Hello,

We sell indoor flying toys and want to add a mini quadcopter with a camera and a pair of protective wheels. Children fly it in living rooms, where most of these toys end up against a wall. The wheels should let it roll along floors, walls and ceilings. On any flat surface they must touch before the propellers do. The buyer should be able to fit the wheels by hand, and also fly without them. We plan on 100,000 a year.

With its wheels on, it has to fit a space of 165 x 150 x 150 mm in our box, and it should weigh no more than 60 g ready to fly. It runs on 3.7 V, because our USB charger serves a single lithium cell through a BT2.0 plug. It may draw 21 W at full power, and should fly for 0.08 hours, just under five minutes. The battery is charged outside the craft, so it must come out without tools.

It must take a hard landing at 20 times its own weight, and a knock of 3 N at one wheel, from below or from the front. Propellers and wheels will get damaged, and the buyer should be able to change them at home. It is only for dry rooms.

The camera looks forward and a little down, and saves its pictures to a microSD card that can be reached from outside. The craft pairs with our 2.4 GHz handset. The motors must stop if the radio link is lost or a propeller jams.

Our maker is a general toy and small-appliance firm. It has machining, sheet metal, printing, moulding in plastics and rubber, die cutting, board assembly and a toolroom, and the usual suppliers of motors, cells, connectors, bar, castings and fasteners.

Please send us a design that we can take to tooling.

Regards,
Product manager, indoor toys

## Design

**What the brief fixes**

The pieces tally to 54 g, and a larger cell will use more of the 60 g. I therefore take the landing at the full 60 g: 0.060 × 9.81 × 20 = 11.8 N, so I design for 12 N, or 3 N on each of four feet. The 3 N knock acts at the end of the axle. Power is 21 / 3.7 = 5.7 A, or about 1.4 A for each motor.

**Wheels that reach past the propellers**

| Choice | Taken | Alternative and why it loses |
|---|---|---|
| Axle height | Across the back, 21.5 mm above the pods' seam | Through the body at seam height: it crosses the battery, the body no longer hangs below it, and the same guard needs 141 mm wheels |
| Wheel drive | None; tilted thrust rolls the craft | Two more 3.5 g motors add 7 g before any gears |
| Rotor drive | 7 x 20 mm coreless motors, direct | 8.5 x 20 mm: at equal density 5.1 g each, 6.6 g more in all |
| Axle | 1.5 mm carbon-fibre rod, 0.4 g | Steel of the same size: 2.0 g |
| Battery | Taped in a sliding tray | Bare cell gripped by the bay: it is squeezed when it swells |

The motors stand on a 64 mm square and turn 54 mm propellers. This leaves 10 mm between the front and rear discs, and the axle passes there with 4.25 mm on each side. A 60 mm propeller would leave 1.25 mm. A guard rings each propeller, 1 mm outside its tips and 1 mm thick, so the axle keeps 2.25 mm to the guards.

The discs reach 59 mm ahead of the axle and 59 mm to each side, and the guards 61 mm. A 135 mm wheel therefore stands 8.5 mm proud of the discs in front, and 6.5 mm proud of the guards. The wheels are 145 mm apart, so their rims lie 10.7 mm outside the guards. Over the axle caps the craft is 147.6 mm wide.

**Thrust, torque and the cell**

Each propeller should give about 18 g at 26,000 rpm, an estimate still to be tested. Four give 72 g, and 69 g within the 21 W, or 1.3 times the weight. On a ceiling, 15 g is left to press the wheels on.

Full throttle needs about 0.9 mN m per rotor. The motor gives about 0.7 mN m per ampere, so 1.4 A covers it, and 2.7 mN m is there at stall. The motor's own bearings carry the propeller.

A craft of 47 g should draw about 3.3 A in hover, or 264 mAh over 0.08 h. At 54 g that grows to 264 × (54 / 47)^1.5 = 325 mAh, which rules out a 300 mAh cell and asks for 400 mAh. At 25C even the smaller one can give 7.5 A.

**An axle that survives a knock**

From the holder's end to the wheel is 56 mm. A 3 N knock gives 168 N mm there, and on a 1.5 mm rod 168 / 0.331 = 507 MPa. Mild steel would stay bent; pultruded carbon fibre springs back. Beside the propellers the rod should bend by about 0.6 mm, and the play in its mount adds about 0.7 mm, so about 0.95 mm of its gap to the guards remains.

The holder slides into a slot in the back. Its keel takes twist, and two ears under the slot's lips take lift and roll. A forked tongue clicks into the hood and only stops it sliding back. The wheel set drops in 8.5 mm behind its place and is pushed forward. There the rod passes closely over the rear discs, so the rear blades are first turned in line with it. The rims of the rear guards dip there, and clear the holder's ends by 0.45 mm.

Each wheel turns on the rod at its hub's inner end, and on a hard cap at the outer end. The bearing is about 5.5 mm long, so 0.15 mm of play tips the wheel by 1.6 degrees.

**A body stacked round the battery**

From the belly up lie the camera board, battery tray, flight board and canopy. Most of the camera board's components face down, away from the cell; its link socket and the camera's ribbon lie on top, ahead of the tray. The tray slides in from the tail, leaves 0.7 mm above the cell for swelling, and clicks behind the sill.

The body splits at the pods' seam into two shells with 1 mm walls. Each motor stands on a ledge in the lower cup, 0.2 mm below the lip of the upper tube, so a long can still lets the shells close. Crush ribs in both shells grip it. Four latches and four arm screws join the shells.

**Pieces for 100,000 craft a year**

| Piece | Count | Material | Process and what it asks |
|---|---|---|---|
| Upper, lower shell | 1 + 1 | ABS | Injection moulded; openings lean 3° where steel shuts on steel; one slide for the hood, two for lens and card |
| Foot | 4 | TPE | Moulded, parted through its axis |
| Propeller, two hands | 2 + 2 | PP | Moulded; bore held to ±0.03 mm |
| Propeller guard | 4 | PA6 | Moulded, with no slides |
| Wheel | 2 | PA6 | Moulded flat, parted in the web |
| Axle holder | 1 | PA6 | Moulded; mould halves form most of the rod's way |
| Axle collar | 2 | ABS | Moulded, plain core pin |
| Axle cap | 2 | Acetal | Moulded, gated on its end to keep the journal clean |
| Battery tray | 1 | ABS | Moulded, with no slides |
| Battery pad | 1 | Foam | Die cut from adhesive strip |
| Flight, camera board | 1 + 1 | FR4 | Etched and populated |

Bought parts are the motors, cell, 8 x 8 mm camera module, card and socket, connectors, carbon rod and tapping screws.

**Leads and the jammed propeller**

Motor leads climb a duct beside each cup and run through clips in the arm to a keyed plug. Plus is on pin 1 of all four, so a swapped plug reverses nothing. A jammed motor draws about 3.9 A through a 3 A plug. The controller reads back EMF between pulses and cuts it within 20 ms. A three-core lead joins the two boards.

**Closing it up, and opening it again**

1. Push the feet into the lower shell; fit camera and camera board, then the flight board.
2. Seat the motors, lay their leads and plug them in.
3. Click on the upper shell and drive the arm screws from below. Glue a guard over each motor tube, with the dip in its rim toward the axle at the rear and toward the body in front.
4. Add the card, battery tray and plug, then press on the propellers. Pips on tubes and blades mark the anticlockwise pair.
5. Glue holder and collars to the rod in a jig, add wheels and caps, and clip the set on.

The buyer pulls the plug, pinches the tray's grip and draws the battery out. Propellers pull off their shafts, and an axle cap pulls off to free its wheel.

**Check against the brief**

| Target | Verdict |
|---|---|
| 165 x 150 x 150 mm | Met: 147.6 x 135 x 135 mm |
| 60 g | To be weighed: the pieces tally to 54 g, about 3 g of it in the propeller guards. A 400 mAh cell, a third heavier than the 7.6 g one, adds 2.5 g and leaves 3.5 g for the larger tray, the body round it, and stiffer guards and wheels. At 60 g and within 21 W, thrust would be only 72 × 0.96 / 60 = 1.15 times the weight, so climbing and ceiling runs must be tried at the final weight |
| Wheels touch first on flat surfaces | Met at rest and in gentle contact: in front the wheels stand 8.5 mm proud of the propellers and 6.5 mm proud of their guards; fast impacts to be tested |
| Rolls on floor, wall and ceiling | To be tested |
| 3.7 V cell with BT2.0 plug | Met |
| 21 W | Not shown yet: it hangs on a limit in the controller's firmware. Without it, full throttle with both boards and the camera would take (4 × 1.4 + 0.2 + 0.03) × 3.7 = 21.6 W, 0.6 W too much. The firmware therefore holds the four motors to 5.4 A together at 3.7 V, and to proportionally less on a fresh cell at 4.2 V: (5.4 + 0.2 + 0.03) × 3.7 = 20.8 W, for about 4% less thrust. That leaves 1%, and the firmware only works the currents out from back EMF, so the limit must be set against a meter, which must confirm the 21 W |
| 0.08 h | Missed: hover takes 325 mAh at 54 g, 8% more than the 300 mAh cell that the model still has. At the full 60 g it would take 264 × (60 / 47)^1.5 = 381 mAh, so the cell must grow to 400 mAh. Made 2.3 mm thicker, it lifts the flight board into the canopy; made 10 mm longer, it lies on the leaf that latches the tray. Bay, boards, canopy and latch must therefore be worked out anew round it before moulds are cut; the flight time is then to be tested |
| Landing at 20 times the weight | To be tested at the final weight, with up to 0.060 × 9.81 × 20 = 11.8 N |
| 3 N at one wheel | To be tested: the rod sees 507 MPa, and wheel, holder and deck are in the path too; the holder's ears or the deck's lip must be strengthened first |
| Battery and card without tools | Both are reached from outside, by a pinch grip and a slot in the right flank; the card ends about flush, so its pull by fingernail is to be tested, as is the grip's release force |
| Wheels fitted by hand, flight without them, parts changed at home | Fitting is by hand; release and pull-off forces and flight without wheels to be tested |
| Camera forward and a little down | Met: 20° down |
| Handset pairing, motor stop, pictures saved to the card | To be tested with the firmware |
| 100,000 a year, ready for tooling | Not ready yet: the larger cell and the changes below come first, and mould cavities for 400,000 guards a year are to be worked out |

I do not accept these weak spots; each must be settled before moulds are cut:

- The wheels are light springs that give way from an estimated 1 N each. A hard landing therefore ends on the feet, and a fast frontal hit can use up the 6.5 mm in front and end on the propeller guards. The wheels must be made stiffer, or larger within the box's 150 mm, and worked out for the 31 mm, or more if they grow, that they are squeezed before the feet touch.
- A chair leg fits between the wheels and can bend a guard onto its propeller, so the guard needs the stiffening named below.
- An upward 3 N at the wheel puts 3 × 77.8 / 9.5 = 25 N on one ear. If only the 2.7 mm of deck lip above the ear carries it, the ABS sees about 36 MPa, close to its limit. Longer ears or a thicker lip must bring this down.
- The rod's way splits the holder's keel into front and rear halves, joined by a 0.7 mm arch and the glued rod. This joint must be worked out for the 3 N knock.
- With a rigid root, the shell latches would strain by about 3.5% on closing. The collar gives too, and I expect under 1.5%; a calculation with the collar's stiffness must bear this out, or the legs must grow longer; first mouldings must then confirm it.

Nor do I accept a bare propeller, which a child's fingers or face could reach, and more easily with the wheels off. Each therefore turns inside a guard on six spokes, whose rim reaches from 1.4 mm below the blade tips to 0.6 mm above them. For a quarter of its round the rim dips just under the tips. The front guards turn this dip to the body, but the rear ones need it where the axle slides in, and there the blades stay open to the side.

The guard is also open above and, between its spokes, below. For each newton of push from the side the rim should give by about 0.3 mm between two spokes, and by 0.8 mm in the dip. The spokes bend too, which shifts the whole rim by about 0.8 mm more, so a light push of 1 N can already close its 1 mm gap. A newton from above should lower the rim there by 2 to 3 mm, under the blade tips. The spokes must therefore be made deeper and the rim thicker, and a way to close the openings above, below and at the dip must be worked out. What the blades do to a fingertip in all these places must then be tried with a dummy finger before the model is released for tooling.

design.py (build123d, millimetres) builds the pieces and their assembly, and ends with product, the parts list, where each made piece names the folder of its shop programs. Its other words: bodies: what moves as one, the first standing still; joins: how the copies of a body hold; joints: a tree, each at 0 in the pose drawn; flexible: thin and springy; rolls: how it runs on the floor; cables: drawn only; order: each copy with the way it comes from, and how far; show: about six seconds of the product at work; along: threaded on before the wire is fixed; yearly: how many are made in a year; spec: the ratings, loads, sizes and flows of such a product; drives: what moves each axis; balances: it walks, flies, swims or balances; tolerances: datums, sizes and fits that matter, by piece. Part 1 of 2:

FILE: design.py
"""Mini quadcopter, dolphin style, with a chin camera and two clip-on wheels."""

import math
from bisect import bisect
from functools import cache
from itertools import accumulate

from build123d import *

# The nose points to -y, so the craft's left is +x. Heights on the body count from the seam of the motor pods.

# ---- Layout
MOTOR_SPACING = 64
TRACK = 145
WHEEL_D = 135
AXLE_Z = 21.5
SEAM_HEIGHT = WHEEL_D / 2 - AXLE_Z
# Each rotor: side, end, hand seen from above, and the angle at which its blades stand.
ROTORS = {"front left": (1, -1, "CW", 48), "rear right": (-1, 1, "CW", 49), "front right": (-1, -1, "CCW", -40), "rear left": (1, 1, "CCW", -42)}
CORNERS = [(side, end) for side, end, _, _ in ROTORS.values()]
WHEEL_ANGLES = {"left": 9, "right": -10}

# ---- Shells
WALL = 1.0
DRAFT = 1.5
SHUT_OFF = 3  # openings lean this much where the mould's halves shut on each other
CHINE_R, TRANSOM_R, CORNER_R = 2, 1.2, WALL / 2  # inside the lower shell: round the belly's floor, round its tail wall, and in the pods
ROOT_R, RIB_DRAFT = 0.3, 0.6  # of its ribs, posts and bosses; a larger root would sink the skin
HEAD_SEAM = 1.6  # the seam lies this much higher round the head
SEAM_RAMP = (-6, 4)
SEAM_DIP_R = (9.5, 16)  # it falls to each pod between these radii
NOSE_Y, TAIL_Y, TAIL_RAKE = -41, 25, 3
# y, half width at the seam, crown, its fullness, keel, its fullness (2 is an ellipse)
BODY = [(NOSE_Y, 2.6, 3.4, 2.2, -0.6, 2.0),
        (-40, 5.0, 5.2, 2.0, -2.4, 1.9),
        (-38, 7.4, 7.4, 2.0, -4.8, 1.8),
        (-35.5, 9.8, 9.2, 1.9, -7.0, 1.7),
        (-33, 12.9, 10.9, 1.9, -8.8, 1.6),
        (-30, 15.4, 12.8, 1.9, -10.8, 1.5),
        (-26, 17.1, 15.0, 2.0, -12.8, 1.5),
        (-18, 18.0, 17.2, 2.4, -14.0, 1.5),
        (-10, 18.0, 17.3, 2.8, -14.0, 1.5),
        (-2, 17.6, 17.0, 2.9, -13.6, 1.6),
        (5, 16.9, 15.6, 2.6, -12.6, 1.7),
        (12, 15.8, 13.6, 2.3, -11.4, 1.9),
        (19, 14.3, 12.6, 2.1, -10.2, 2.1),
        (TAIL_Y + 1, 12.4, 12.2, 2.1, -8.6, 2.3)]
BELLY_Z, BEAK_R = -9, 10.2
HOOD_Y = (-18, -6)
HOOD_ARCHES = ([(7.9, 14.6), (6.4, 17.3), (5.1, 19.2), (3.0, 20.9), (0, 21.6)], [(12, 14), (9, 16.6), (6.5, 18.3), (3.8, 20.1), (0, 21.1)])  # x, z at its front and rear
HOOD_MOUTH = ((5.2, 20.7), (4.8, 20.3))  # half width and top of the hollow, at its mouth and at its back wall
HOOD_BACK_Y = -10
DECK_Z = 17.4  # the holder lies on this floor
SLOT_W, SLOT_H = 5.2, 2.0
DECK_W, DECK_T, DECK_END_Y = 12.4, 1.1, 3
SHOE_W, SHOE_Y, SHOE_ROOM_W = 7.15, -4.7, 10  # a slot in the deck guides the holder's keel, and its ears run in the room under the lips
HOLDER_TRAVEL = 8.5  # the holder drops in this far behind its place
# y, half width, top
TAIL_STOCK = [(12, 3.0, 12.4), (16, 5.0, 13.9), (20, 5.8, 14.5), (25, 5.6, 14.4), (30, 4.4, 13.6)]
TAIL_UNDERSIDE = [(TAIL_Y + 1, 10), (31, 12.6), (35, 16.2)]
FIN = [(23, 12), (28, 15), (32, 17), (33.6, 17.1), (34.4, 16.6), (34.4, 9), (23, 9)]
FIN_T = 2.0
EYE_AT, EYE_D = (10.2, -32.6), 1.4
VENT_W = 1.0
GILLS = [(-12, 11.6, 13.2), (-8, 11.0, 13.6), (-4, 10.6, 14.2)]  # y, inner and outer x
TAIL_VENTS = [(15.6, 2.0), (17.8, 2.4), (20, 2.4)]  # y, half length

ARM_ANGLE, ARM_LENGTH, ARM_W = 52, 35, 9.4
ARM_ROOF = {-1: ((1.4, 3.0), (4.4, 11.8)), 1: ((1.8, 2.9), (2.4, 8.5))}  # front and rear: eave and ridge, at the pod and in the body
ARM_KEEL_Z, ARM_KEEL_W, ARM_CHINE_Z = -2.7, 5.6, -1.0
POD_R = 7.7
COLLAR_R, COLLAR_Z = 6.9, 5.7
TUBE_R, TUBE_Z, TUBE_HOLE = (4.85, 4.6), 11.9, 5.6
BOWL = [(7.3, -2.8), (6.3, -5.6)]
CUP_R, CUP_Z = (5.15, 5.0), -11.4
POD_VENT_ANGLES, POD_VENT_Z = (62, 122, -62, -122), 3.6
DUCT_W, DUCT_REACH = 4.2, (7.0, 9.8)
RIB_PIT_D = 1.0
# A pip on each anticlockwise motor's tube tells which propeller goes there.
PIP_D, PIP_H, PIP_AT = 1.2, 0.8, (3.1, 2.0)
LATCH_W, LATCH_T, LATCH_WINDOW = 8, 1.25, 3.5
LATCH_IN = POD_R + 0.3
LATCH_TOP, LATCH_BAR = 3.0, (-2.3, -3.7)
# The legs spring from their root down to the bar, 4.2 long. The root gives too, so a loop passes its lug with 5 N and under 1.5% of strain.
LATCH_ROOT, LATCH_CATCH, LATCH_PLAY, LATCH_SIDE_PLAY = 1.9, 0.35, 0.15, 0.2

SCREW_D, SCREW_L, ARM_SCREW_L, PILOT_D, CLEAR_D, BOSS_D = 1.4, 4, 6, 1.1, 1.6, 3.2
GUIDE_YS = (-28, -1)
CRUSH_R, CRUSH_GRIP, CRUSH_RELIEF = 0.22, 0.2, 0.08  # crush ribs: their radius, the interference across them, and the room beside them
ARM_SCREW_AT, ARM_CLIP_AT = 21.5, 12  # from the pod, along the arm
ARM_BOSS_R, ARM_BOSS_Z, ARM_LEAD_Z = 1.8, 0.5, -1.1  # the two halves of a screw boss meet well above the leads
ARM_ROOT_Z = ARM_KEEL_Z + WALL - 0.2  # bosses and clips start inside the arm's floor

# ---- Camera
LENS_AT, LENS_TILT = (0, -38.7, -3.6), 20
LENS_BOSS_R, LENS_HOLE = 4.1, 4.2
SNOUT_D, SNOUT_L, BARREL_D, BARREL_L, SENSOR_W, SENSOR_L = 5, 1.7, 7, 1.8, 8, 2.5  # the usual 8 x 8 OV2640 module
CAMERA_L = SNOUT_L + BARREL_L + SENSOR_L
CAMERA_PLAY = 0.05  # round its holder, in the pocket
RIBBON_T, RIBBON_W, RIBBON_TAB = 0.15, 5.5, (11, 2.5)

# ---- Boards and battery
BOARD_T = 0.8
CAMERA_BOARD_Z = -5.4
CAMERA_BOARD_W, CAMERA_BOARD_Y, CAMERA_BOARD_NOSE = 20.6, (-27.5, 11), 3.2
CAMERA_SCREWS = [(7.4, -21), (-7.4, -21)]
CAMERA_RESTS = [(6.5, 9.2), (-6.5, 9.2)]
RIBBON_Y = CAMERA_BOARD_Y[0] + 2
CARD = (15, 11, 0.8)  # microSD
CARD_SOCKET, CARD_SOCKET_AT, CARD_OUT = (11.4, 12, 1.4), (-3.8, -0.3), 4.3
BATTERY, GUARD_L = (20, 31.5, 7), 4.5
# The cell is taped into a tray, and only the tray touches the bay.
TRAY_T, TRAY_WALL, TRAY_HALF, BAY_PLAY = 1.0, 1.2, 10.3, 0.2
SWELL = 0.7  # room over the cell, at the roof of the bay's mouth
BAY_HALF = TRAY_HALF + BAY_PLAY
TRAY_Z = CAMERA_BOARD_Z + BOARD_T + BAY_PLAY
BATTERY_Z = TRAY_Z + TRAY_T
BAY_ROOF = BATTERY_Z + BATTERY[2] + SWELL
PIN_D, PIN_PITCH, PIN_OUT = 1.0, 2, 0.5  # the battery socket's soldered pins end above that roof, so the cell never meets them
FLIGHT_BOARD_Z = BAY_ROOF + 0.4 + PIN_OUT
FLIGHT_TOP = FLIGHT_BOARD_Z + BOARD_T
FLIGHT_OUTLINE = [(11.4, -17.2), (11.4, -11.4), (14.1, -11.4), (14.1, 7.8), (13.1, 9.8), (8.8, 9.8), (8.8, 17.5), (5.2, 19.5), (5.2, 24.5)]
POST_X, POST_SCREW_Y, POST_PEG_Y = BAY_HALF + BOSS_D / 2 + 0.1, 7.5, -9
PEG_D, PEG_FIN_T = 1.4, 1.5
STOP_X, STOP_Y, STOP_T, LEDGE_X, LEDGE_Y = 7.7, POST_PEG_Y - 1, 1.1, 8.8, -7.5  # the tray's nose meets two ribs that reach in this far, and lies on their ledges
RAIL_X, GUIDE_T, GUIDE_END_Y = 6.5, 1.3, 18
TRAY_Y = STOP_Y + STOP_T / 2 + BAY_PLAY
PAD, PAD_CORNER = (17, 6, 1), 1.5  # foam between the cell's nose and the tray's
BATTERY_Y = TRAY_Y + TRAY_WALL + PAD[2] + BATTERY[1] / 2
GRIP_W, GRIP_H, GRIP_END_Y = 15, 3.5, 33
# A leaf in the tray's floor clicks behind the tail's sill. Pinching the grip presses its button with about 5 N, which lifts it clear.
LEAF_W, LEAF_Y, LEAF_GAP, LEAF_BARB = 5, (21.6, GRIP_END_Y - TRAY_WALL), 1, 0.7
BUTTON_Y, BUTTON_H = (25.2, 28.5), 0.9
HORN_X = 4.3  # two horns on the tray's nose run under the flight board, beside the socket's pins
MOTOR_SOCKETS = {-1: (8.3, -14), 1: (5.7, 13.4)}
LINK_SOCKET_Y = -14  # on both boards
SOCKET_L, SOCKET_H, SOCKET_PITCH = 4.5, 1.55, 1.2  # Molex Pico-EZmate
POWER_SOCKET, POWER_SOCKET_Y = (6.6, 6, 3.4), 23.5  # BT2.0; its mouth stands out of the tail, so the whole plug can be pinched
POWER_PIN_Y = POWER_SOCKET_Y - 2
PLUG_WAY = 12
POWER_PLUG, POWER_LOOP = (4, 4), 8.5  # its nose and its grip, and the leads' slack behind it
AERIAL_AT = (-4.3, -12.8)
LEAD_D, POWER_LEAD_D, LINK_LEAD_D = 0.7, 1.1, 0.6

# ---- Motors and propellers
MOTOR_D, MOTOR_L, SHAFT_D, SHAFT_OUT = 7, 20, 1.0, 5
MOTOR_PLAY = 0.2  # under the tube's lip, so that a long can lets the shells close
MOTOR_Z = TUBE_Z - WALL - MOTOR_PLAY
MOTOR_END_Z = MOTOR_Z - MOTOR_L
PROP_D, PROP_Z = 54, 19.8
HUB_D, HUB_BELOW, HUB_ABOVE = 4.6, 8.1, 3.5
PROP_SEAT = MOTOR_Z + SHAFT_OUT - PROP_Z  # the shaft's tip bottoms here and keeps the hub off the motor
PROP_BORE = SHAFT_D - 0.05  # a plain press fit
PROP_BORE_TOL = 0.03  # each way, held by the ground core pin, so that the widest bore still grips the shaft
BLADE_PIP = (6, 0.9)  # radius and top of the pips that mark an anticlockwise propeller
# radius, chord, blade angle
BLADE = [(1.2, 3.2, 27), (4, 4.8, 24), (8, 6.4, 20), (12, 7.2, 17), (17, 6.8, 14), (22, 5.2, 12), (25.5, 3.2, 11), (PROP_D / 2, 1.1, 11)]
BLADE_EDGE, BLADE_CAMBER = 0.55, 0.06
FOOT_D, FOOT_H, FOOT_EYE, FOOT_NECK, FOOT_BARB = 4.6, 3.9, 1.4, 2.2, 2.8
# A guard rings each propeller, 1 mm outside its tips. Its rim dips on one side, where the rod and the holder's ends slide in over the rear ones.
RING_R, RING_Z = (PROP_D / 2 + 1, PROP_D / 2 + 2), (18.0, 20.9)
RING_DIP_Y, RING_DIP_Z = 20.5, 19.2
RING_SPOKES, RING_SLEEVE_R, RING_SLEEVE_Z = 6, 6.1, 8.7  # the sleeve stands on the motor's collar, glued round the ribs of its tube

# ---- Wheels, axle and holder
AXLE_D = 1.5
RIBBED_BORE, GLUED_BORE = AXLE_D + 2 * CRUSH_RELIEF, AXLE_D + 0.06
RIM, SPOKE_D, BRACE_D = (1.5, 1.6), 1.4, 1.3
SQUARE_R, FORK_R, FORK_ANGLE = 34, 38, 16
WHEEL_HUB_R, WHEEL_HUB_OUT, WHEEL_CONE_L, WHEEL_SLEEVE_D, WHEEL_SLEEVE_L = 4.0, 1.0, 3.4, 3.5, 5
RUNNING_PLAY, END_PLAY = 0.15, 0.4
CAP_D, CAP_L, CAP_BORE_L, CAP_RIB_L, CAP_SEAT = 3.4, 3.3, 2.5, 1.9, 2.2  # sunk in the hub
WHEEL_BORE, WHEEL_CAP_BORE = AXLE_D + RUNNING_PLAY, CAP_D + RUNNING_PLAY
AXLE_L = round(TRACK + 2 * (CAP_BORE_L - CAP_SEAT + END_PLAY / 2), 1)  # it bottoms in both caps
AXLE_COLLAR_D, AXLE_COLLAR_L = 3.7, 2
HOLDER_L, HOLDER_D, HOLDER_END_D, HOLDER_END_L, HOLDER_NECK_L = 33, 3.0, 3.7, 4, 2.2
BRACKET_W = 11.6
TONGUE_Y, TONGUE_PRONG, TONGUE_BARB = -14, 1.5, 0.5
TONGUE_W, TONGUE_T = SLOT_W - 0.2, SLOT_H - 0.2
KEEL_W, KEEL_Y = SHOE_W - RUNNING_PLAY, (SHOE_Y + 0.1, DECK_END_Y)
EAR_W, EAR_T, EAR_END_Y, EAR_NIP = SHOE_ROOM_W - 0.4, 1.2, -1.9, 0.03  # the ears spring the deck's lips a little, which takes up the play
KEEL_Z = DECK_Z - DECK_T + EAR_NIP - EAR_T

UP = (Align.CENTER, Align.CENTER, Align.MIN)
DOWN = (Align.CENTER, Align.CENTER, Align.MAX)


def lean(height, angle=DRAFT):
    return height * math.tan(math.radians(angle))


def both_sides(half):
    """A closed outline from its +x half."""
    return [*half, *[(-x, y) for x, y in reversed(half) if x]]


def pod_frame(side, end):
    """On a motor's axis, with x outward along the diagonal."""
    return Location((side * MOTOR_SPACING / 2, end * MOTOR_SPACING / 2, 0), (0, 0, math.degrees(math.atan2(end, side))))


def arm_frame(side, end):
    """On a motor's axis, with x along the arm toward the body."""
    a = math.radians(ARM_ANGLE)
    return Location(pod_frame(side, end).position, (0, 0, math.degrees(math.atan2(-end * math.sin(a), -side * math.cos(a)))))


PODS = [pod_frame(*corner) for corner in CORNERS]
ARMS = [arm_frame(*corner) for corner in CORNERS]
LENS_PLANE = Plane(LENS_AT, x_dir=(1, 0, 0), z_dir=(0, -math.cos(math.radians(LENS_TILT)), -math.sin(math.radians(LENS_TILT))))


def on_camera(back, up):
    """y and z of a point so far behind the camera's front face, and so far above its axis."""
    return tuple(LENS_PLANE.from_local_coords((0, up, -WALL - back)))[1:]


# ---- Sculpted bodies
def between(rows, at):
    """The row at a place, on curves that pass through the given rows and never overshoot them."""
    rates = [[(v - u) / (b[0] - a[0]) for u, v in zip(a, b)] for a, b in zip(rows, rows[1:])]
    slopes = [rates[0], *([2 * p * q / (p + q) if p * q > 0 else 0 for p, q in zip(a, b)] for a, b in zip(rates, rates[1:])), rates[-1]]
    k = min(max(bisect([row[0] for row in rows], at) - 1, 0), len(rows) - 2)
    h = rows[k + 1][0] - rows[k][0]
    t = (at - rows[k][0]) / h
    return [(1 + 2 * t) * (1 - t) ** 2 * a + t * (1 - t) ** 2 * h * p + t * t * (3 - 2 * t) * b + t * t * (t - 1) * h * q
            for a, b, p, q in zip(rows[k], rows[k + 1], slopes[k], slopes[k + 1])]


def inside(rows, column, y, inset, way=1):
    """A column's size at y, for a surface that lies inset under the skin."""
    steps = [inset * k / 10 for k in range(-10, 11)]
    return way * min(way * between(rows, y + s)[column] - math.sqrt(max(inset ** 2 - s ** 2, 0)) for s in steps)


def arch(y, half, base, top, fullness):
    """A section across the body: half a superellipse that leans in from its base, for draft."""
    high, leaning = top - base, lean(abs(top - base))
    turns = [k * math.pi / 400 for k in range(401)]
    rise = [abs(math.sin(t)) ** (2 / fullness) if 0 < k < 400 else 0 for k, t in enumerate(turns)]
    fine = [Vector((half - leaning * r) * math.copysign(abs(math.cos(t)) ** (2 / fullness), math.cos(t)), y, base + high * r) for t, r in zip(turns, rise)]
    run = [0, *accumulate((b - a).length for a, b in zip(fine, fine[1:]))]
    spots = [(bisect(run, s := run[-1] * k / 12) - 1, s) for k in range(1, 12)]
    points = [fine[0], *(fine[i] + (fine[i + 1] - fine[i]) * ((s - run[i]) / (run[i + 1] - run[i])) for i, s in spots), fine[-1]]
    ways = [Vector(-leaning, 0, way * high).normalized() * (run[-1] / 12) for way in (1, -1)]
    return Face(Wire([Edge.make_spline(points, ways, parameters=list(range(13)), scale=False), Edge.make_line(fine[-1], fine[0])]))


def seam_z(y):
    return HEAD_SEAM * min(max((SEAM_RAMP[1] - y) / (SEAM_RAMP[1] - SEAM_RAMP[0]), 0), 1)


@cache
def hull(way, inset):
    """The canopy (way 1) or the belly (way -1), reaching a little past the seam."""
    first, last, sections = NOSE_Y + 1.1 * inset, BODY[-1][0], []
    height, fullness = (2, 3) if way > 0 else (4, 5)
    for k in range(24):
        y = first + (last - first) * (0.3 * k / 23 + 0.7 * (k / 23) ** 2)
        sections.append(arch(y, inside(BODY, 1, y, 1.05 * inset), seam_z(y) - 0.5 * way,
                             inside(BODY, height, y, inset * (1 if way > 0 else 1.25), way), between(BODY, y)[fullness]))
    with BuildPart() as body:
        loft(sections)
        split(bisect_by=Plane((0, TAIL_Y - inset, 0), z_dir=(0, 1, way * lean(1, TAIL_RAKE))), keep=Keep.BOTTOM)
        if way < 0:
            split(bisect_by=Plane.XY.offset(BELLY_Z + inset), keep=Keep.TOP)
        if way < 0 and inset == WALL:
            fillet(body.faces().filter_by(Plane.XY).sort_by(Axis.Z)[0].edges(), CHINE_R)
            fillet(body.faces().sort_by(Axis.Y)[-1].edges().filter_by(GeomType.LINE, reverse=True), TRANSOM_R)
    return body.part


@cache
def under_seam():
    """All that lies below the seam: the parting of both shells."""
    with BuildPart() as below:
        with BuildSketch(Plane.YZ):
            Polygon((-80, -60), (80, -60), (80, 0), (SEAM_RAMP[1], 0), (SEAM_RAMP[0], HEAD_SEAM), (-80, HEAD_SEAM), align=None)
        extrude(amount=80, both=True)
        with Locations(*[pod_frame(side, -1) for side in (1, -1)]):
            Cone(SEAM_DIP_R[0], 2 * SEAM_DIP_R[1] - SEAM_DIP_R[0], 2 * HEAD_SEAM, align=UP, mode=Mode.SUBTRACT)
    return below.part


def turned(outline, rounds=()):
    """A piece of revolution from its (r, z) outline; rounds are (corner number, radius)."""
    with BuildPart() as piece:
        with BuildSketch(Plane.XZ) as profile:
            Polygon(*outline, align=None)
            for corner, radius in rounds:
                fillet(profile.vertices().sort_by_distance((*outline[corner], 0))[0], radius)
        revolve(axis=Axis.Z)
    return piece.part


def crush_ribs(d, length, count):
    """Beads that a shaft flattens, so that the wall round them is spared; they run from z = 0 down to a lead-in."""
    bead = turned([(0, 0), (0, -length - CRUSH_R), (0.05, -length - CRUSH_R), (CRUSH_R, -length), (CRUSH_R, 0)])
    with BuildPart() as ribs:
        with PolarLocations((d - CRUSH_GRIP) / 2 + CRUSH_R, count, 45):
            add(bead)
    return ribs.part


def upper_pod(inset):
    """Collar and motor tube; the room in the tube is the motor's seat."""
    low, high = (MOTOR_D / 2 + CRUSH_RELIEF + 0.08, MOTOR_D / 2 + CRUSH_RELIEF) if inset == WALL else (r - inset for r in TUBE_R)
    outline = [(0, -0.5), (POD_R - inset, -0.5), (POD_R - inset - 0.1, 2), (COLLAR_R - inset, COLLAR_Z - inset),
               (low, COLLAR_Z - inset), (high, TUBE_Z - inset), (0, TUBE_Z - inset)]
    return turned(outline, [(2, 5), (3, 0.7), (5, 0.7)] if not inset else [(4, 0.4)] * (inset == WALL))


def lower_pod(inset):
    """Bowl and cup; the motor's end stands on a ledge in the cup."""
    bowl = [(0, 0.5), (POD_R - inset + 0.03, 0.5), (BOWL[0][0] - inset, BOWL[0][1]), (BOWL[1][0] - inset, BOWL[1][1] + inset)]
    shoulder, seat = BOWL[1][1] + inset, MOTOR_D / 2 + CRUSH_RELIEF
    if inset == WALL:
        return turned([*bowl, (seat + 0.5, shoulder), (seat + 0.08, shoulder - 0.5), (seat, MOTOR_END_Z),
                       (seat - 0.6, MOTOR_END_Z), (seat - 0.7, CUP_Z + WALL), (0, CUP_Z + WALL)], [(3, CORNER_R), (8, CORNER_R)])
    return turned([*bowl, (CUP_R[0] - inset, shoulder), (CUP_R[1] - inset, CUP_Z + inset), (0, CUP_Z + inset)],
                  [(2, 5), (3, 0.7), (5, 0.5)] if not inset else [])


def upper_arm(end, inset):
    """A gabled channel that rises toward the body."""
    half = ARM_W / 2 - inset
    with BuildPart() as arm:
        for x, (eave, ridge) in zip((0, ARM_LENGTH + inset), ARM_ROOF[end]):
            slope = (ridge - eave) / (ARM_W / 2)
            top = ridge - inset * math.hypot(1, slope)
            side = top - half * slope
            with BuildSketch(Plane.YZ.offset(x)):
                Polygon(*both_sides([(half + lean(1), -1), (half - lean(side), side), (0, top)]), align=None)
        loft(ruled=True)
    return arm.part


def lower_arm(inset):
    """A flat-bottomed channel, and the duct in which the motor's leads climb to it."""
    half, keel, top = ARM_W / 2 - inset, ARM_KEEL_Z + inset, HEAD_SEAM + 0.6
    with BuildPart() as arm:
        with BuildSketch(Plane.YZ):
            Polygon(*both_sides([(ARM_KEEL_W / 2 - 0.4 * inset, keel), (half - lean(-ARM_CHINE_Z), ARM_CHINE_Z + 0.45 * inset), (half + lean(top), top)]), align=None)
        extrude(amount=ARM_LENGTH + inset)
    with BuildPart() as duct:
        for z, reach, wide in ((CUP_Z + 0.05 + inset, DUCT_REACH[0], DUCT_W), (keel + 0.5, DUCT_REACH[1], DUCT_W + 2 * lean(keel - CUP_Z))):
            with BuildSketch(Plane.XY.offset(z)) as plan:
                Rectangle(reach - inset, wide - 2 * inset, align=(Align.MIN, Align.CENTER))
                fillet(plan.vertices().group_by(Axis.X)[-1], 1.4 - inset)
        loft(ruled=True)
        add(arm.part)
    return duct.part


def tail_stock(inset):
    """The hump on the rear of the back."""
    first, last = TAIL_STOCK[0][0] + 0.8 * inset, TAIL_STOCK[-1][0] - 1.5 * inset
    rows = [between(TAIL_STOCK, first + (last - first) * k / 7) for k in range(8)]
    with BuildPart() as stock:
        loft([arch(y, half - inset, 8.5, top - inset, 2.0) for y, half, top in rows])
    return stock.part


def lens_boss(inset):
    """A U-shaped chin round the lens."""
    r, z = LENS_BOSS_R - inset, LENS_AT[2]
    with BuildPart() as boss:
        with BuildSketch(Plane.XZ.offset(30)):
            with BuildLine():
                Polyline((r, z), (r + lean(6, 3), z + 6), (-r - lean(6, 3), z + 6), (-r, z))
                ThreePointArc((-r, z), (0, z - r), (r, z))
            make_face()
        extrude(amount=12)
    return boss.part


@cache
def upper_body(inset=0):
    """The upper skin, or a surface that lies inset under it."""
    with BuildPart() as body:
        add(hull(1, inset))
        add(tail_stock(inset))
        for side, end in CORNERS:
            with Locations(arm_frame(side, end)):
                add(upper_arm(end, inset))
        with Locations(*PODS):
            add(upper_pod(inset))
    return body.part


@cache
def lower_body(inset=0):
    """The lower skin, or a surface that lies inset under it."""
    with BuildPart() as body:
        add(hull(-1, inset))
        add(lens_boss(inset))
        split(bisect_by=LENS_PLANE.offset(-inset), keep=Keep.BOTTOM)
        with Locations(*ARMS):
            add(lower_arm(inset))
        with Locations(*PODS):
            add(lower_pod(inset))
    return body.part


# ---- Features of the shells
def hood():
    """The arch on the back, and the deck behind it."""
    with BuildPart() as cowl:
        for y, rake, half in zip(HOOD_Y, (DRAFT, -DRAFT), HOOD_ARCHES):
            points = both_sides([(x, z - DECK_Z) for x, z in half])
            with BuildSketch(Plane((0, y, DECK_Z), x_dir=(1, 0, 0), z_dir=(0, -1, lean(1, rake)))):
                with BuildLine():
                    Spline(*points)
                    Line(points[-1], points[0])
                make_face()
        loft(ruled=True)
        with BuildSketch(Plane.XY.offset(DECK_Z)):
            with Locations((0, DECK_END_Y)):
                RectangleRounded(DECK_W, DECK_END_Y - HOOD_Y[1] + 2, 0.8, align=(Align.CENTER, Align.MAX))
        extrude(amount=-2.4, taper=-8)
    return cowl.part


def shoe_room():
    """The room under the deck's lips; behind the deck it opens the back, where the holder's ears drop in."""
    with BuildPart() as room:
        with BuildSketch(Plane.XY.offset(DECK_Z - DECK_T)):
            with Locations((0, SHOE_Y)):
                RectangleRounded(SHOE_ROOM_W, EAR_END_Y + HOLDER_TRAVEL + 0.6 - SHOE_Y, 0.3, align=(Align.CENTER, Align.MIN))
        extrude(amount=-3.5, taper=-SHUT_OFF)
    return room.part


def shoe_slot():
    """The slot between the deck's lips, flared at its mouth."""
    half = SHOE_W / 2
    with BuildPart() as slot:
        with BuildSketch(Plane.XY.offset(DECK_Z - DECK_T)):
            Polygon(*both_sides([(half, SHOE_Y), (half, DECK_END_Y - 0.4), (half + 0.8, DECK_END_Y + 0.4)]), align=None)
        extrude(amount=DECK_T + 0.5)
    return slot.part


def hood_hollow(reach=34):
    """The hood's mouth and the slot for the holder's tongue; reach is how far it runs ahead of the hood."""
    (front_half, front_top), (back_half, back_top) = HOOD_MOUTH
    wider = 1 + reach / (HOOD_BACK_Y - HOOD_Y[0])
    ahead = (back_half + (front_half - back_half) * wider, back_top + (front_top - back_top) * wider)
    with BuildPart() as hollow:
        for y, (half, top) in ((HOOD_Y[0] - reach, ahead), (HOOD_BACK_Y, HOOD_MOUTH[1])):
            floor = DECK_Z - 0.03 - lean(HOOD_BACK_Y - y, 0.7)
            with BuildSketch(Plane.XZ.offset(-y)):
                with BuildLine():
                    ThreePointArc((half, floor), (0, top), (-half, floor))
                    Line((-half, floor), (half, floor))
                make_face()
        loft(ruled=True)
        for y, grow in ((HOOD_BACK_Y, 0.1), (HOOD_Y[1] + 0.3, 0)):
            with BuildSketch(Plane.XZ.offset(-y)):
                with Locations((0, DECK_Z - 0.3 * grow)):
                    Rectangle(SLOT_W + grow, SLOT_H + grow, align=(Align.CENTER, Align.MIN))
        loft(ruled=True)
    return hollow.part


def beak():
    """The upper lip, a low bead round the nose."""
    lip = turned([(0, HEAD_SEAM - 0.4), (BEAK_R, HEAD_SEAM - 0.4), (BEAK_R - 0.05, HEAD_SEAM + 0.9), (BEAK_R - 2.2, HEAD_SEAM + 2.6), (0, HEAD_SEAM + 2.6)], [(2, 1)])
    return Pos(0, NOSE_Y - 0.45 + BEAK_R) * Rot(0, 0, 90) * lip


def tail_fin():
    with BuildPart() as fin:
        with BuildSketch(Plane.YZ):
            Polygon(*FIN, align=None)
        extrude(amount=FIN_T, both=True)
        with BuildSketch(Plane.XZ):
            top = max(z for _, z in FIN)
            Polygon(*both_sides([(FIN_T / 2 + 0.3, 8), (FIN_T / 2, top - 1.6), (FIN_T / 2 - 0.6, top + 0.2)]), align=None)
        extrude(amount=-40, mode=Mode.INTERSECT)
    return fin.part


def tail_opening(reach=12):
    """The way for the battery's tray and its plug, and the room under the tail; reach is how far it runs behind the body."""
    low, high, (_, roof), (_, top) = TRAY_Z, BAY_ROOF, TAIL_UNDERSIDE[0], TAIL_UNDERSIDE[-1]
    start, end = TAIL_Y - 2.6, TAIL_Y + reach
    with BuildPart() as opening:
        with BuildSketch(Plane.XZ.offset(-start)):
            Polygon(*both_sides([(BAY_HALF - TRAY_T, low), (BAY_HALF, BATTERY_Z), (BAY_HALF + lean(high, SHUT_OFF), 0), (BAY_HALF, high),
                                 (PLUG_WAY / 2, high), (PLUG_WAY / 2 - lean(top - high, SHUT_OFF), top)]), align=None)
        extrude(amount=start - end)
        with BuildSketch(Plane.YZ):
            Polygon((start, low), (end, low), (end, top), *reversed(TAIL_UNDERSIDE), (start + lean(roof), roof), (start, 0), align=None)
        extrude(amount=2 * BAY_HALF, both=True, mode=Mode.INTERSECT)
    return opening.part


def latch_gap():
    """The gap that frees a loop's legs from the collar, up to their root."""
    with BuildPart() as gap:
        with BuildSketch(Plane.XZ):
            Polygon((POD_R - 3, -1), (LATCH_IN + lean(1, 0.5), -1), (LATCH_IN - lean(LATCH_ROOT, 0.5), LATCH_ROOT), (POD_R - 3, LATCH_ROOT), align=None)
        extrude(amount=LATCH_W / 2, both=True)
        with Locations((0, 0, -2)):
            Cone(POD_R, POD_R + 0.05, LATCH_TOP + 2, align=UP, mode=Mode.SUBTRACT)
    return gap.part


def latch_outline():
    """A loop as seen from outside."""
    half, foot, top = LATCH_W / 2 - 0.05, LATCH_BAR[1] - 0.01, LATCH_TOP + 1
    with BuildPart() as outline:
        with BuildSketch(Plane.YZ) as face:
            Polygon(*both_sides([(half - 0.1, foot), (half, 0), (half - lean(top, SHUT_OFF), top)]), align=None)
            fillet(face.vertices().group_by(Axis.Y)[0], 1.2)
        extrude(amount=2 * POD_R)
    return outline.part


def latch_window(play=0):
    """The opening between a loop's legs, which widens upward from the bar; the lug is narrower by its play."""
    half, floor, top = LATCH_WINDOW / 2 - play, LATCH_BAR[0] - play, LATCH_TOP + 1
    with BuildPart() as window:
        with BuildSketch(Plane.YZ) as face:
            Polygon(*both_sides([(half, floor), (half + lean(top - floor, SHUT_OFF), top)]), align=None)
            fillet(face.vertices().group_by(Axis.Y)[0], 0.25)
        extrude(amount=2 * POD_R)
    return window.part


def latch_loop():
    """A loop that hangs from a pod's collar and catches the lug of the bowl."""
    out, bar_foot = LATCH_IN + LATCH_T, LATCH_BAR[1]
    with BuildPart() as loop:
        with BuildSketch(Plane.XZ):
            Polygon((LATCH_IN, 0), (LATCH_IN + lean(-bar_foot, 0.5), bar_foot), (out - lean(-bar_foot, 0.5), bar_foot), (out, 0),
                    (out - lean(LATCH_ROOT, 0.6), LATCH_ROOT + 0.2), (out - 0.7, LATCH_TOP), (POD_R - 2, LATCH_TOP), (POD_R - 2, 0), align=None)
        extrude(amount=LATCH_W / 2, both=True)
        add(latch_outline(), mode=Mode.INTERSECT)
        add(latch_window(), mode=Mode.SUBTRACT)
        add(latch_gap(), mode=Mode.SUBTRACT)
    return loop.part


def latch_lug():
    out, under = LATCH_IN + LATCH_CATCH, LATCH_BAR[0] + LATCH_PLAY
    with BuildPart() as lug:
        with BuildSketch(Plane.XZ):
            Polygon((POD_R - 1, under), (out, under), (out, under + 0.6), (POD_R - 0.05, 0), (POD_R - 1, 0), align=None)
        extrude(amount=LATCH_WINDOW / 2, both=True)
        add(latch_window(LATCH_SIDE_PLAY), mode=Mode.INTERSECT)
    return lug.part


def pod_vents(way):
    """Four slits through a collar's shoulder (way 1) or a bowl's (way -1)."""
    with BuildPart() as vents:
        with Locations((0, 0, way * POD_VENT_Z)):
            with Locations(*[Rotation(0, 0, a) for a in POD_VENT_ANGLES]):
                with Locations((POD_R - (0.1 if way > 0 else 0.45), 0)):
                    Box(3.6, VENT_W, 3, align=UP if way > 0 else DOWN)
    return vents.part


def upper_fittings():
    """Ribs from the canopy: two hold the flight board's front on its rests, and two shut the camera's pocket."""
    front, rear = (on_camera(back, SENSOR_W / 2 + CAMERA_PLAY) for back in (CAMERA_L - SENSOR_L + 0.3, CAMERA_L - 0.3))
    with BuildPart() as ribs:
        with BuildSketch(Plane.XY.offset(front[1])):
            with Locations(*both_sides([(SENSOR_W / 2 - 0.5, (front[0] + rear[0]) / 2)])):
                Rectangle(WALL, rear[0] - front[0])
        extrude(amount=10, taper=-0.6)
        split(bisect_by=Plane((0, *front), z_dir=LENS_PLANE.y_dir), keep=Keep.TOP)
        with BuildSketch(Plane.XY.offset(FLIGHT_TOP)):
            with Locations(*both_sides([(POST_X, POST_PEG_Y - PEG_D)])):
                Rectangle(2, WALL)
        extrude(amount=10, taper=-0.6)
        add(hull(1, WALL / 2), mode=Mode.INTERSECT)
    return ribs.part


def make_upper_shell():
    with BuildPart() as shell:
        add(upper_body())
        add(beak())
        add(hood())
        add(tail_fin())
        with Locations(*PODS):  # ribs up each motor tube
            with Locations((0, 0, COLLAR_Z - 0.3)):
                with PolarLocations(TUBE_R[0] - 0.35, 4):
                    Cone(0.75, 0.5, TUBE_Z - COLLAR_Z - 0.3, align=UP)
        with Locations(*[pod.position + (*PIP_AT, TUBE_Z - 0.2) for pod, (_, _, hand, _) in zip(PODS, ROTORS.values()) if hand == "CCW"]):
            Cone(PIP_D / 2, PIP_D / 4, PIP_H + 0.2, align=UP)
        add(under_seam(), mode=Mode.SUBTRACT)
        with Locations(*PODS):
            add(latch_loop())
        add(upper_body(WALL), mode=Mode.SUBTRACT)
        add(hood_hollow(), mode=Mode.SUBTRACT)
        add(shoe_room(), mode=Mode.SUBTRACT)
        add(shoe_slot(), mode=Mode.SUBTRACT)
        add(tail_opening(), mode=Mode.SUBTRACT)
        add(upper_fittings())
        with Locations(*[pod * Pos(0, 0, TUBE_Z - WALL + 0.1) for pod in PODS]):
            add(crush_ribs(MOTOR_D, 1.6, 4))

        # A screw boss in each arm
        for side, end in CORNERS:
            (_, low), (_, high) = ARM_ROOF[end]
            ridge = low + (high - low) * ARM_SCREW_AT / ARM_LENGTH
            with Locations(arm_frame(side, end) * Pos(ARM_SCREW_AT, 0, ARM_BOSS_Z)):
                add(arm_boss(ridge - ARM_BOSS_Z, end))

        # Eyes, gills and vents
        with BuildSketch(Plane.XY.offset(4.5)):
            with Locations(*both_sides([EYE_AT])):
                Circle(EYE_D / 2)
        extrude(amount=8, taper=-1, mode=Mode.SUBTRACT)
        with BuildSketch(Plane.XY.offset(10)):
            for y, inner, outer in GILLS:
                with Locations(*both_sides([((inner + outer) / 2, y)])):
                    SlotOverall(outer - inner + VENT_W, VENT_W)
            for y, half in TAIL_VENTS:
                with Locations((0, y)):
                    SlotOverall(2 * half + VENT_W, VENT_W)
        extrude(amount=8, mode=Mode.SUBTRACT)
        with Locations(*PODS):
            add(pod_vents(1), mode=Mode.SUBTRACT)
            with Locations((0, 0, TUBE_Z)):
                Cylinder(TUBE_HOLE / 2, 3 * WALL, mode=Mode.SUBTRACT)
            with Locations((0, 0, COLLAR_Z - 0.3)):  # a pit at the foot of each rib
                with PolarLocations(TUBE_R[0] + 0.45 + RIB_PIT_D / 2, 4):
                    Cone(RIB_PIT_D / 2 - 0.15, RIB_PIT_D / 2, 0.4, align=UP, mode=Mode.SUBTRACT)
    return shell.part


def arm_boss(ridge, end):
    """A boss that hangs from an arm's roof down to the lower shell's; ridge is the roof's height over its foot."""
    fall = {-1: 1.15, 1: 0.8}[end]
    with BuildPart() as boss:
        Cone(BOSS_D / 2 - 0.1, BOSS_D / 2 + 0.05, ridge, align=UP)
        with BuildSketch(Plane.YZ):
            Polygon(*both_sides([(BOSS_D, -1), (BOSS_D, ridge - 0.7 - fall * BOSS_D), (0, ridge - 0.7)]), align=None)
        extrude(amount=BOSS_D, both=True, mode=Mode.INTERSECT)
        Cone(PILOT_D / 2 + 0.02, PILOT_D / 2 - 0.04, ridge - 2, align=UP, mode=Mode.SUBTRACT)
        Cone(SCREW_D / 2, PILOT_D / 2 - 0.1, 0.4, align=UP, mode=Mode.SUBTRACT)
    return boss.part


def lens_hole(reach=16):
    """The opening for the lens; reach is how far it runs out ahead of the chin."""
    with BuildPart() as hole:
        with Locations(Location(Vector(LENS_AT) + (0, 3, 0.15), (90, 0, 0))):
            Cone(LENS_HOLE / 2 - lean(3, 4), LENS_HOLE / 2 + lean(reach, 4), 3 + reach, align=UP)
        split(bisect_by=LENS_PLANE.offset(-WALL - 0.2), keep=Keep.TOP)
    return hole.part


def card_slot(reach=40):
    """The slot for the memory card, low in the right flank."""
    mouth = CARD_SOCKET_AT[0] - CARD_SOCKET[0] / 2
    with BuildPart() as slot:
        with BuildSketch(Plane.YZ.offset(mouth - 0.2)):
            with Locations((CARD_SOCKET_AT[1], CAMERA_BOARD_Z - CARD_SOCKET[2] / 2)):
                half, high = CARD[1] / 2 + 0.25, CARD[2] / 2 + 0.25
                Polygon(*both_sides([(2, -high - 0.6), (3, -high), (half, -high), (half, high)]), align=None)  # deeper in the middle, for a fingernail
        extrude(amount=-reach, taper=-1)
    return slot.part


def arm_fittings():
    """Teeth between which the pair of leads is pressed: one clip near the pod, and one on each side of the screw boss."""
    floor, wall = ARM_ROOT_Z, ARM_W / 2 - WALL
    near, far = LEAD_D, ARM_BOSS_R + 2 * LEAD_D
    with BuildPart() as fittings:
        with BuildSketch(Plane.YZ.offset(ARM_CLIP_AT)):
            Polygon((near, floor), (near + 1.5, floor), (near + 1.4, ARM_BOSS_Z), (near + 0.3, ARM_BOSS_Z), (near, 0), align=None)
            mirror(about=Plane.YZ)
        extrude(amount=0.6, both=True)
        with BuildSketch(Plane.YZ.offset(ARM_SCREW_AT)):
            Polygon((far, -4), (wall + 0.25, -4), (wall + 0.2, -0.05), (far + 0.3, -0.05), (far, -0.4), align=None)
            mirror(about=Plane.YZ)
        extrude(amount=WALL, both=True)
    return fittings.part


def camera_pocket():
    """A seat, two cheeks and a back stop for the camera's square holder, which drops in from above."""
    half = SENSOR_W / 2 + CAMERA_PLAY
    toe, heel = (on_camera(back, -SENSOR_W / 2) for back in (CAMERA_L - SENSOR_L, CAMERA_L))
    stop = heel[0] + CAMERA_PLAY
    with BuildPart() as pocket:
        with BuildSketch(Plane.YZ):
            Polygon((toe[0], BELLY_Z), toe, on_camera(CAMERA_L - SENSOR_L + WALL, -SENSOR_W / 2), (toe[0] + WALL, BELLY_Z), align=None)
            Polygon((stop - 0.03, BELLY_Z), (stop, heel[1] + 0.6), (stop + 0.3, heel[1] + 1.3), (stop + 1.2, heel[1] + 1.3), (stop + 1.3, BELLY_Z), align=None)
        extrude(amount=half + 0.4, both=True)
        with BuildSketch(Plane.XZ.offset(-stop - WALL / 2)):
            Polygon((half - 0.04, BELLY_Z), (half + 0.02, -1.6), (half + 0.3, -1), (half + 1.2, -1), (half + 1.3, BELLY_Z), align=None)
            mirror(about=Plane.YZ)
        extrude(amount=stop + WALL / 2 - toe[0] + 1)
    return pocket.part


@cache
def beyond_belly():
    """All that lies outside the middle of the lower shell's wall; ribs and posts end there."""
    with BuildPart() as outside:
        with Locations((0, 0, -0.3)):
            Box(60, 100, 20, align=DOWN)
        add(hull(-1, WALL / 2), mode=Mode.SUBTRACT)
        with Locations(*ARMS):
            add(lower_arm(WALL / 2), mode=Mode.SUBTRACT)
    return outside.part


def drafted_rib(plan, top):
    """A rib that has this plan at its top, and thickens down to the belly."""
    with BuildPart() as rib:
        with BuildSketch(Plane.XY.offset(top)):
            add(plan)
        extrude(amount=BELLY_Z - top)
        draft(rib.faces().filter_by(Axis.Z, reverse=True), Plane.XY.offset(top), RIB_DRAFT)
    return rib.part


def screw_post():
    """A post for the flight board's rear screw, tied to the tray's side guide, whose round end leads the tray in."""
    r, top = POST_X - BAY_HALF - 0.03, BATTERY_Z + 2
    inner, outer, end = POST_X - r, POST_X - r + GUIDE_T, GUIDE_END_Y - GUIDE_T / 2
    with BuildSketch() as plan:
        with BuildLine():
            neck = (outer, POST_SCREW_Y + math.sqrt(r ** 2 - (r - GUIDE_T) ** 2))
            ThreePointArc((inner, POST_SCREW_Y), (POST_X + r, POST_SCREW_Y), neck)
            Line(neck, (outer, end))
            ThreePointArc((outer, end), (inner + GUIDE_T / 2, GUIDE_END_Y), (inner, end))
            Line((inner, end), (inner, POST_SCREW_Y))
        make_face()
        fillet(plan.vertices().sort_by_distance(neck)[0], 1.2)
    with BuildPart() as post:
        add(drafted_rib(plan.sketch, top))
        with Locations((POST_X, POST_SCREW_Y, top)):
            Cone(r, BOSS_D / 2 - 0.1, FLIGHT_BOARD_Z - top, align=UP)
    return post.part


def peg_post():
    """An angle: one leg stops the tray's nose, the other is the fin on which the flight board rests, with its peg."""
    inner, outer, top = POST_X - PEG_FIN_T / 2, POST_X + PEG_FIN_T / 2, BATTERY_Z + BATTERY[2]
    front, face, rear = STOP_Y - STOP_T / 2, STOP_Y + STOP_T / 2, POST_PEG_Y + BOSS_D / 2
    corner_r, crook_r = 0.45, 0.8
    with BuildSketch() as plan:
        Polygon((STOP_X, front), (outer, front), (outer, rear), (inner, rear), (inner, face), (STOP_X, face), align=None)
        crook, *corners = plan.vertices().sort_by_distance((inner, face))
        fillet(corners, corner_r)
        fillet(plan.vertices().sort_by_distance(crook)[0], crook_r)
    with BuildPart() as post:
        add(drafted_rib(plan.sketch, top))
        with BuildSketch(Plane.XY.offset(top)):
            with Locations((POST_X, (front + rear) / 2)):
                RectangleRounded(PEG_FIN_T, rear - front, corner_r)
        extrude(amount=FLIGHT_BOARD_Z - top, taper=RIB_DRAFT)
        with Locations((POST_X, POST_PEG_Y, FLIGHT_BOARD_Z)):
            Cone(PEG_D / 2, PEG_D / 2 - 0.02, 2 * BOARD_T, align=UP)
    return post.part


def belly_ribs():
    """Posts and bosses for both boards, rails for the battery's tray, and the lower half of each arm's screw boss."""
    front, rear = CAMERA_BOARD_Y[1] + 0.5, TAIL_Y - WALL / 2
    with BuildSketch() as rail:
        with Locations((RAIL_X, (front + rear) / 2)):
            Rectangle(WALL, rear - front)
        fillet(rail.vertices().group_by(Axis.Y)[0], 0.4)
    with BuildPart() as ribs:
        add([screw_post(), peg_post(), drafted_rib(rail.sketch, TRAY_Z)])
        mirror(about=Plane.YZ)
        with Locations(*[(x, y, BELLY_Z) for x, y in CAMERA_SCREWS]):
            Cone(BOSS_D / 2 + 0.1, BOSS_D / 2, CAMERA_BOARD_Z - BELLY_Z, align=UP)
        with Locations(*[(x, y, BELLY_Z) for x, y in CAMERA_RESTS]):
            Cone(0.9, 0.8, CAMERA_BOARD_Z - BELLY_Z, align=UP)
        with Locations(*[arm * Pos(ARM_SCREW_AT, 0, ARM_ROOT_Z) for arm in ARMS]):
            Cone(ARM_BOSS_R + 0.03, ARM_BOSS_R - 0.03, ARM_BOSS_Z - ARM_ROOT_Z, align=UP)
        add(beyond_belly(), mode=Mode.SUBTRACT)
    return ribs.part


def lower_fittings():
    """The tray's ledges, the seam's tabs, the camera's pocket, and the arms' clips."""
    with BuildPart() as fittings:
        with BuildSketch(Plane.XY.offset(TRAY_Z)):
            with Locations(*both_sides([(LEDGE_X, STOP_Y)])):
                Rectangle(WALL, LEDGE_Y - STOP_Y, align=(Align.CENTER, Align.MIN))
        extrude(amount=BELLY_Z - TRAY_Z, taper=-RIB_DRAFT)
        for y in GUIDE_YS:  # tabs that lead the upper shell onto the seam
            out, seam = inside(BODY, 1, y - 0.5, 1.05 * WALL) - 0.15, seam_z(y)
            tab = [(out - 1.6, -6), (out + 0.6, -6), (out + 0.6, seam - 0.4), (out, seam - 0.4),
                   (out - 0.05, seam + 0.7), (out - 0.5, seam + 1.5), (out - 1.4, seam + 1.5)]
            with BuildSketch(Plane.XZ.offset(-y)):
                Polygon(*tab, align=None)
                mirror(about=Plane.YZ)
            extrude(amount=0.5, both=True)
        add(camera_pocket())
        with Locations(*ARMS):
            add(arm_fittings())
        add(beyond_belly(), mode=Mode.SUBTRACT)
    return fittings.part


def post_cores(grow=0):
    """The flight board's two posts are hollowed from below."""
    top = FLIGHT_BOARD_Z - SCREW_L - 2 + grow
    with BuildPart() as cores:
        with Locations(*[(x, y, top) for x, y in both_sides([(POST_X, POST_SCREW_Y)])]):
            Cone(SCREW_D / 2 + 0.05 + grow, SCREW_D / 2 - 0.1 + grow, top - BELLY_Z, align=DOWN)
    return cores.part


def make_lower_shell():
    with BuildPart() as shell:
        add(lower_body())
        add(under_seam(), mode=Mode.INTERSECT)
        with Locations(*PODS):
            add(latch_lug())
        add(lower_body(WALL), mode=Mode.SUBTRACT)
        add(tail_opening(), mode=Mode.SUBTRACT)
        add(belly_ribs())
        fillet(shell.edges(Select.NEW), ROOT_R)
        add(lower_fittings())
        with Locations(*[pod * Pos(0, 0, MOTOR_END_Z - 0.1) * Rot(180, 0, 0) for pod in PODS]):
            add(crush_ribs(MOTOR_D, 1.8, 4))
        add(lens_hole(), mode=Mode.SUBTRACT)
        add(card_slot(), mode=Mode.SUBTRACT)
        with Locations(*PODS):
            add(pod_vents(-1), mode=Mode.SUBTRACT)
            with Locations((0, 0, CUP_Z)):
                Cylinder(FOOT_NECK / 2, 2.4 * WALL, mode=Mode.SUBTRACT)
        with Locations(*[arm * Pos(ARM_SCREW_AT, 0, ARM_KEEL_Z) for arm in ARMS]):
            Cone(CLEAR_D / 2, CLEAR_D / 2 + 0.04, ARM_BOSS_Z - ARM_KEEL_Z, align=UP, mode=Mode.SUBTRACT)
        with Locations(*[(x, y, FLIGHT_BOARD_Z) for x, y in both_sides([(POST_X, POST_SCREW_Y)])]):
            Cone(PILOT_D / 2 - 0.05, PILOT_D / 2 + 0.03, SCREW_L + 1, align=DOWN, mode=Mode.SUBTRACT)
        with Locations(*[(x, y, CAMERA_BOARD_Z) for x, y in CAMERA_SCREWS]):
            Cone(PILOT_D / 2 - 0.04, PILOT_D / 2 + 0.03, SCREW_L + 1, align=DOWN, mode=Mode.SUBTRACT)
        add(post_cores(), mode=Mode.SUBTRACT)
    return shell.part


# ---- Propellers and feet
def blade_plane(radius, angle, hand):
    """Across a blade that points along x: u runs along the chord, and the leading edge is the higher one."""
    a = math.radians(angle) * {"CCW": 1, "CW": -1}[hand]
    return Plane((radius, 0, 0), x_dir=(0, math.cos(a), math.sin(a)), z_dir=(1, 0, 0))


def propeller(hand):
    with BuildPart() as blade:
        for radius, chord, angle in BLADE:
            half, edge, crown = chord / 2, BLADE_EDGE / 2, BLADE_EDGE / 2 + BLADE_CAMBER * chord
            with BuildSketch(blade_plane(radius, angle, hand)):
                with BuildLine():
                    Polyline((half - 0.15, edge), (half, 0), (half - 0.15, -edge), (0.15 - half, -edge), (-half, 0), (0.15 - half, edge))
                    ThreePointArc((0.15 - half, edge), (0, crown), (half - 0.15, edge))
                make_face()
        loft()
        if hand == "CCW":
            with Locations((BLADE_PIP[0], 0, BLADE_PIP[1])):
                Cone(PIP_D / 2 + 0.1, PIP_D / 4 + 0.1, BLADE_PIP[1] - 0.1, align=DOWN)
    r, bore = HUB_D / 2, PROP_BORE / 2
    with BuildPart() as prop:
        with BuildSketch(Plane.XZ):
            with BuildLine():
                Polyline((r, HUB_ABOVE - r), (r, r - HUB_ABOVE), (r - lean(HUB_BELOW, 0.7), -HUB_BELOW), (bore + 0.3, -HUB_BELOW),
                         (bore, 0.4 - HUB_BELOW), (bore, PROP_SEAT), (0, PROP_SEAT), (0, HUB_ABOVE))
                RadiusArc((0, HUB_ABOVE), (r, HUB_ABOVE - r), r)
            make_face()
        revolve(axis=Axis.Z)
        with PolarLocations(0, 2):
            add(blade.part)
    return prop.part


def make_propeller_cw():
    return propeller("CW")


def make_propeller_ccw():
    return propeller("CCW")


def make_propeller_guard():
    """On a motor's axis, in the body's heights; the dip in its rim points toward -y."""
    (inner, outer), (low, top), tube = RING_R, RING_Z, TUBE_R[0]
    middle, root = (inner + outer) / 2, RING_SLEEVE_R - 0.4
    with BuildPart() as spoke:
        with BuildSketch(Plane.XZ):
            Polygon((root, COLLAR_Z + 0.3), (middle, low + 0.1), (middle, low + 0.8), (root, RING_SLEEVE_Z - 0.5), align=None)
        extrude(amount=1, both=True)
        with BuildSketch(Plane.YZ):  # it narrows upward, for draft
            Polygon(*both_sides([(0.5, COLLAR_Z - 1), (0.35, top)]), align=None)
        extrude(amount=outer, both=True, mode=Mode.INTERSECT)
    with BuildPart() as guard:
        add(turned([(inner, low), (outer, low), (outer - 0.05, top), (inner + 0.05, top)]))
        with BuildSketch(Plane.YZ):
            Polygon((-outer - 1, RING_DIP_Z), (-RING_DIP_Y, RING_DIP_Z), (2 - RING_DIP_Y, top + 0.5), (-outer - 1, top + 0.5), align=None)
        extrude(amount=outer + 1, both=True, mode=Mode.SUBTRACT)
        add(turned([(tube + 0.45, COLLAR_Z), (RING_SLEEVE_R, COLLAR_Z), (RING_SLEEVE_R - 0.1, RING_SLEEVE_Z), (tube + 0.3, RING_SLEEVE_Z)]))
        with PolarLocations(0, RING_SPOKES, 90):
            add(spoke.part)
    return guard.part


def make_foot():
    """A soft stud with a cross hole; its barb, buttons into the cup's floor."""
    outline = [(0, -FOOT_H), (FOOT_D / 2 - 0.1, -FOOT_H), (FOOT_D / 2, 0), (FOOT_NECK / 2, 0), (FOOT_NECK / 2, WALL), (FOOT_BARB / 2, WALL),
               (FOOT_BARB / 2, WALL + 0.25), (FOOT_NECK / 2 - 0.2, WALL + 0.8), (0, WALL + 0.8)]
    with BuildPart() as foot:
        add(turned(outline, [(1, 1.1)]))
        with Locations(Location((0, 0, -0.4 * FOOT_H), (90, 0, 0))):
            Cone(FOOT_EYE / 2 - 0.04, FOOT_EYE / 2 + 0.1, FOOT_D, align=UP, mode=Mode.SUBTRACT)
            Cone(FOOT_EYE / 2 + 0.1, FOOT_EYE / 2 - 0.04, FOOT_D, align=DOWN, mode=Mode.SUBTRACT)
    return foot.part


# ---- Wheels, axle and holder
def polar(radius, angle):
    return Vector(radius, 0, 0).rotate(Axis.Z, angle)


def rod(a, b, d):
    with BuildPart() as bar:
        with BuildSketch(Plane(a, x_dir=(0, 0, 1), z_dir=b - a)):
            Circle(d / 2)
        extrude(amount=(b - a).length)
    return bar.part


def vee(a, corner, b):
    """A round brace from a to b, bent at the corner."""
    with BuildPart() as brace:
        with BuildLine() as path:
            FilletPolyline(a, corner, b, radius=0.9)
        with BuildSketch(Plane(a, x_dir=(0, 0, 1), z_dir=corner - a)):
            Circle(BRACE_D / 2)
        sweep(path=path.line)
    return brace.part

def make_wheel():
    """The web lies in z = 0, and the sleeve points inward along +z."""
    rim, root = WHEEL_D / 2 - RIM[0] / 2, WHEEL_HUB_R - 1.2
    bore, seat = WHEEL_BORE / 2, WHEEL_CAP_BORE / 2
    hub = [(seat + 0.2, -WHEEL_HUB_OUT), (WHEEL_HUB_R - 0.3, -WHEEL_HUB_OUT), (WHEEL_HUB_R, 0), (WHEEL_HUB_R - 0.2, 0.9),
           (WHEEL_SLEEVE_D / 2 + 0.05, WHEEL_CONE_L), (WHEEL_SLEEVE_D / 2, WHEEL_SLEEVE_L), (bore + 0.2, WHEEL_SLEEVE_L), (bore, WHEEL_SLEEVE_L - 0.3),
           (bore, CAP_SEAT), (seat, CAP_SEAT), (seat, 0.2 - WHEEL_HUB_OUT)]
    with BuildPart() as wheel:
        with BuildSketch(Plane.XZ):
            with Locations((rim, 0)):
                RectangleRounded(*RIM, 0.6)
        revolve(axis=Axis.Z)
        with PolarLocations(0, 4):  # full spokes
            add(rod(polar(root, 0), polar(rim, 0), SPOKE_D))
        with PolarLocations(0, 4):  # forks
            add(vee(polar(rim - 0.1, 45 - FORK_ANGLE), polar(FORK_R, 45), polar(rim - 0.1, 45 + FORK_ANGLE)))
        with PolarLocations(0, 4):  # their stems
            add(rod(polar(root, 45), polar(FORK_R + 0.4, 45), SPOKE_D))
        with PolarLocations(0, 4):  # the square
            add(vee(polar(SQUARE_R / math.sqrt(2), -45), polar(SQUARE_R, 0), polar(SQUARE_R / math.sqrt(2), 45)))
        add(turned(hub, [(4, 1.5)]))
    return wheel.part


def make_axle_collar():
    """The rod enters at z = 0, where the lead-in takes the glue; the wheel bears on the other face."""
    r, bore = AXLE_COLLAR_D / 2, GLUED_BORE / 2
    return turned([(bore + 0.3, 0), (r, 0), (r - 0.04, AXLE_COLLAR_L), (bore, AXLE_COLLAR_L), (bore, 0.3)], [(2, 0.3)])


def make_axle_cap():
    """A hard journal for the hub. Three ribs hold it on the rod's end with about 25 N, and let it be pulled to change a wheel."""
    r, bore = CAP_D / 2, RIBBED_BORE / 2
    with BuildPart() as cap:
        add(turned([(bore + 0.2, 0), (r, 0), (r, CAP_L), (0, CAP_L), (0, CAP_BORE_L), (bore, CAP_BORE_L), (bore, 0.3)], [(2, 0.3)]))
        with Locations((0, 0, CAP_BORE_L + 0.1)):
            add(crush_ribs(AXLE_D, CAP_RIB_L + 0.1, 3))
    return cap.part


def bracket_outline(reach=30):
    """The holder's bracket as seen from the front; it narrows downward."""
    with BuildPart() as outline:
        with BuildSketch(Plane.XZ):
            Polygon(*both_sides([(BRACKET_W / 2 - 0.5, DECK_Z - AXLE_Z), (BRACKET_W / 2 + 0.3, 1)]), align=None)
        extrude(amount=reach, both=True)
    return outline.part


def holder_ways():
    """The rod's way through the holder: open below in the middle, and open above at the two necks."""
    neck, way = HOLDER_L / 2 - HOLDER_END_L - HOLDER_NECK_L, GLUED_BORE
    deep = AXLE_Z - KEEL_Z + 0.5
    with BuildPart() as middle:
        with BuildSketch(Plane.YZ):
            with BuildLine():
                Polyline((way / 2, 0), (way / 2 + lean(deep, 0.6), -deep), (-way / 2 - lean(deep, 0.6), -deep), (-way / 2, 0))
                ThreePointArc((-way / 2, 0), (0, way / 2), (way / 2, 0))
            make_face()
        extrude(amount=neck, both=True)
    with BuildPart() as necks:
        with BuildSketch(Plane.YZ.offset(neck), Plane.YZ.offset(-neck - HOLDER_NECK_L)):
            SlotCenterPoint((0, 2), (0, 0), way)
        extrude(amount=HOLDER_NECK_L)
    return middle.part, necks.part
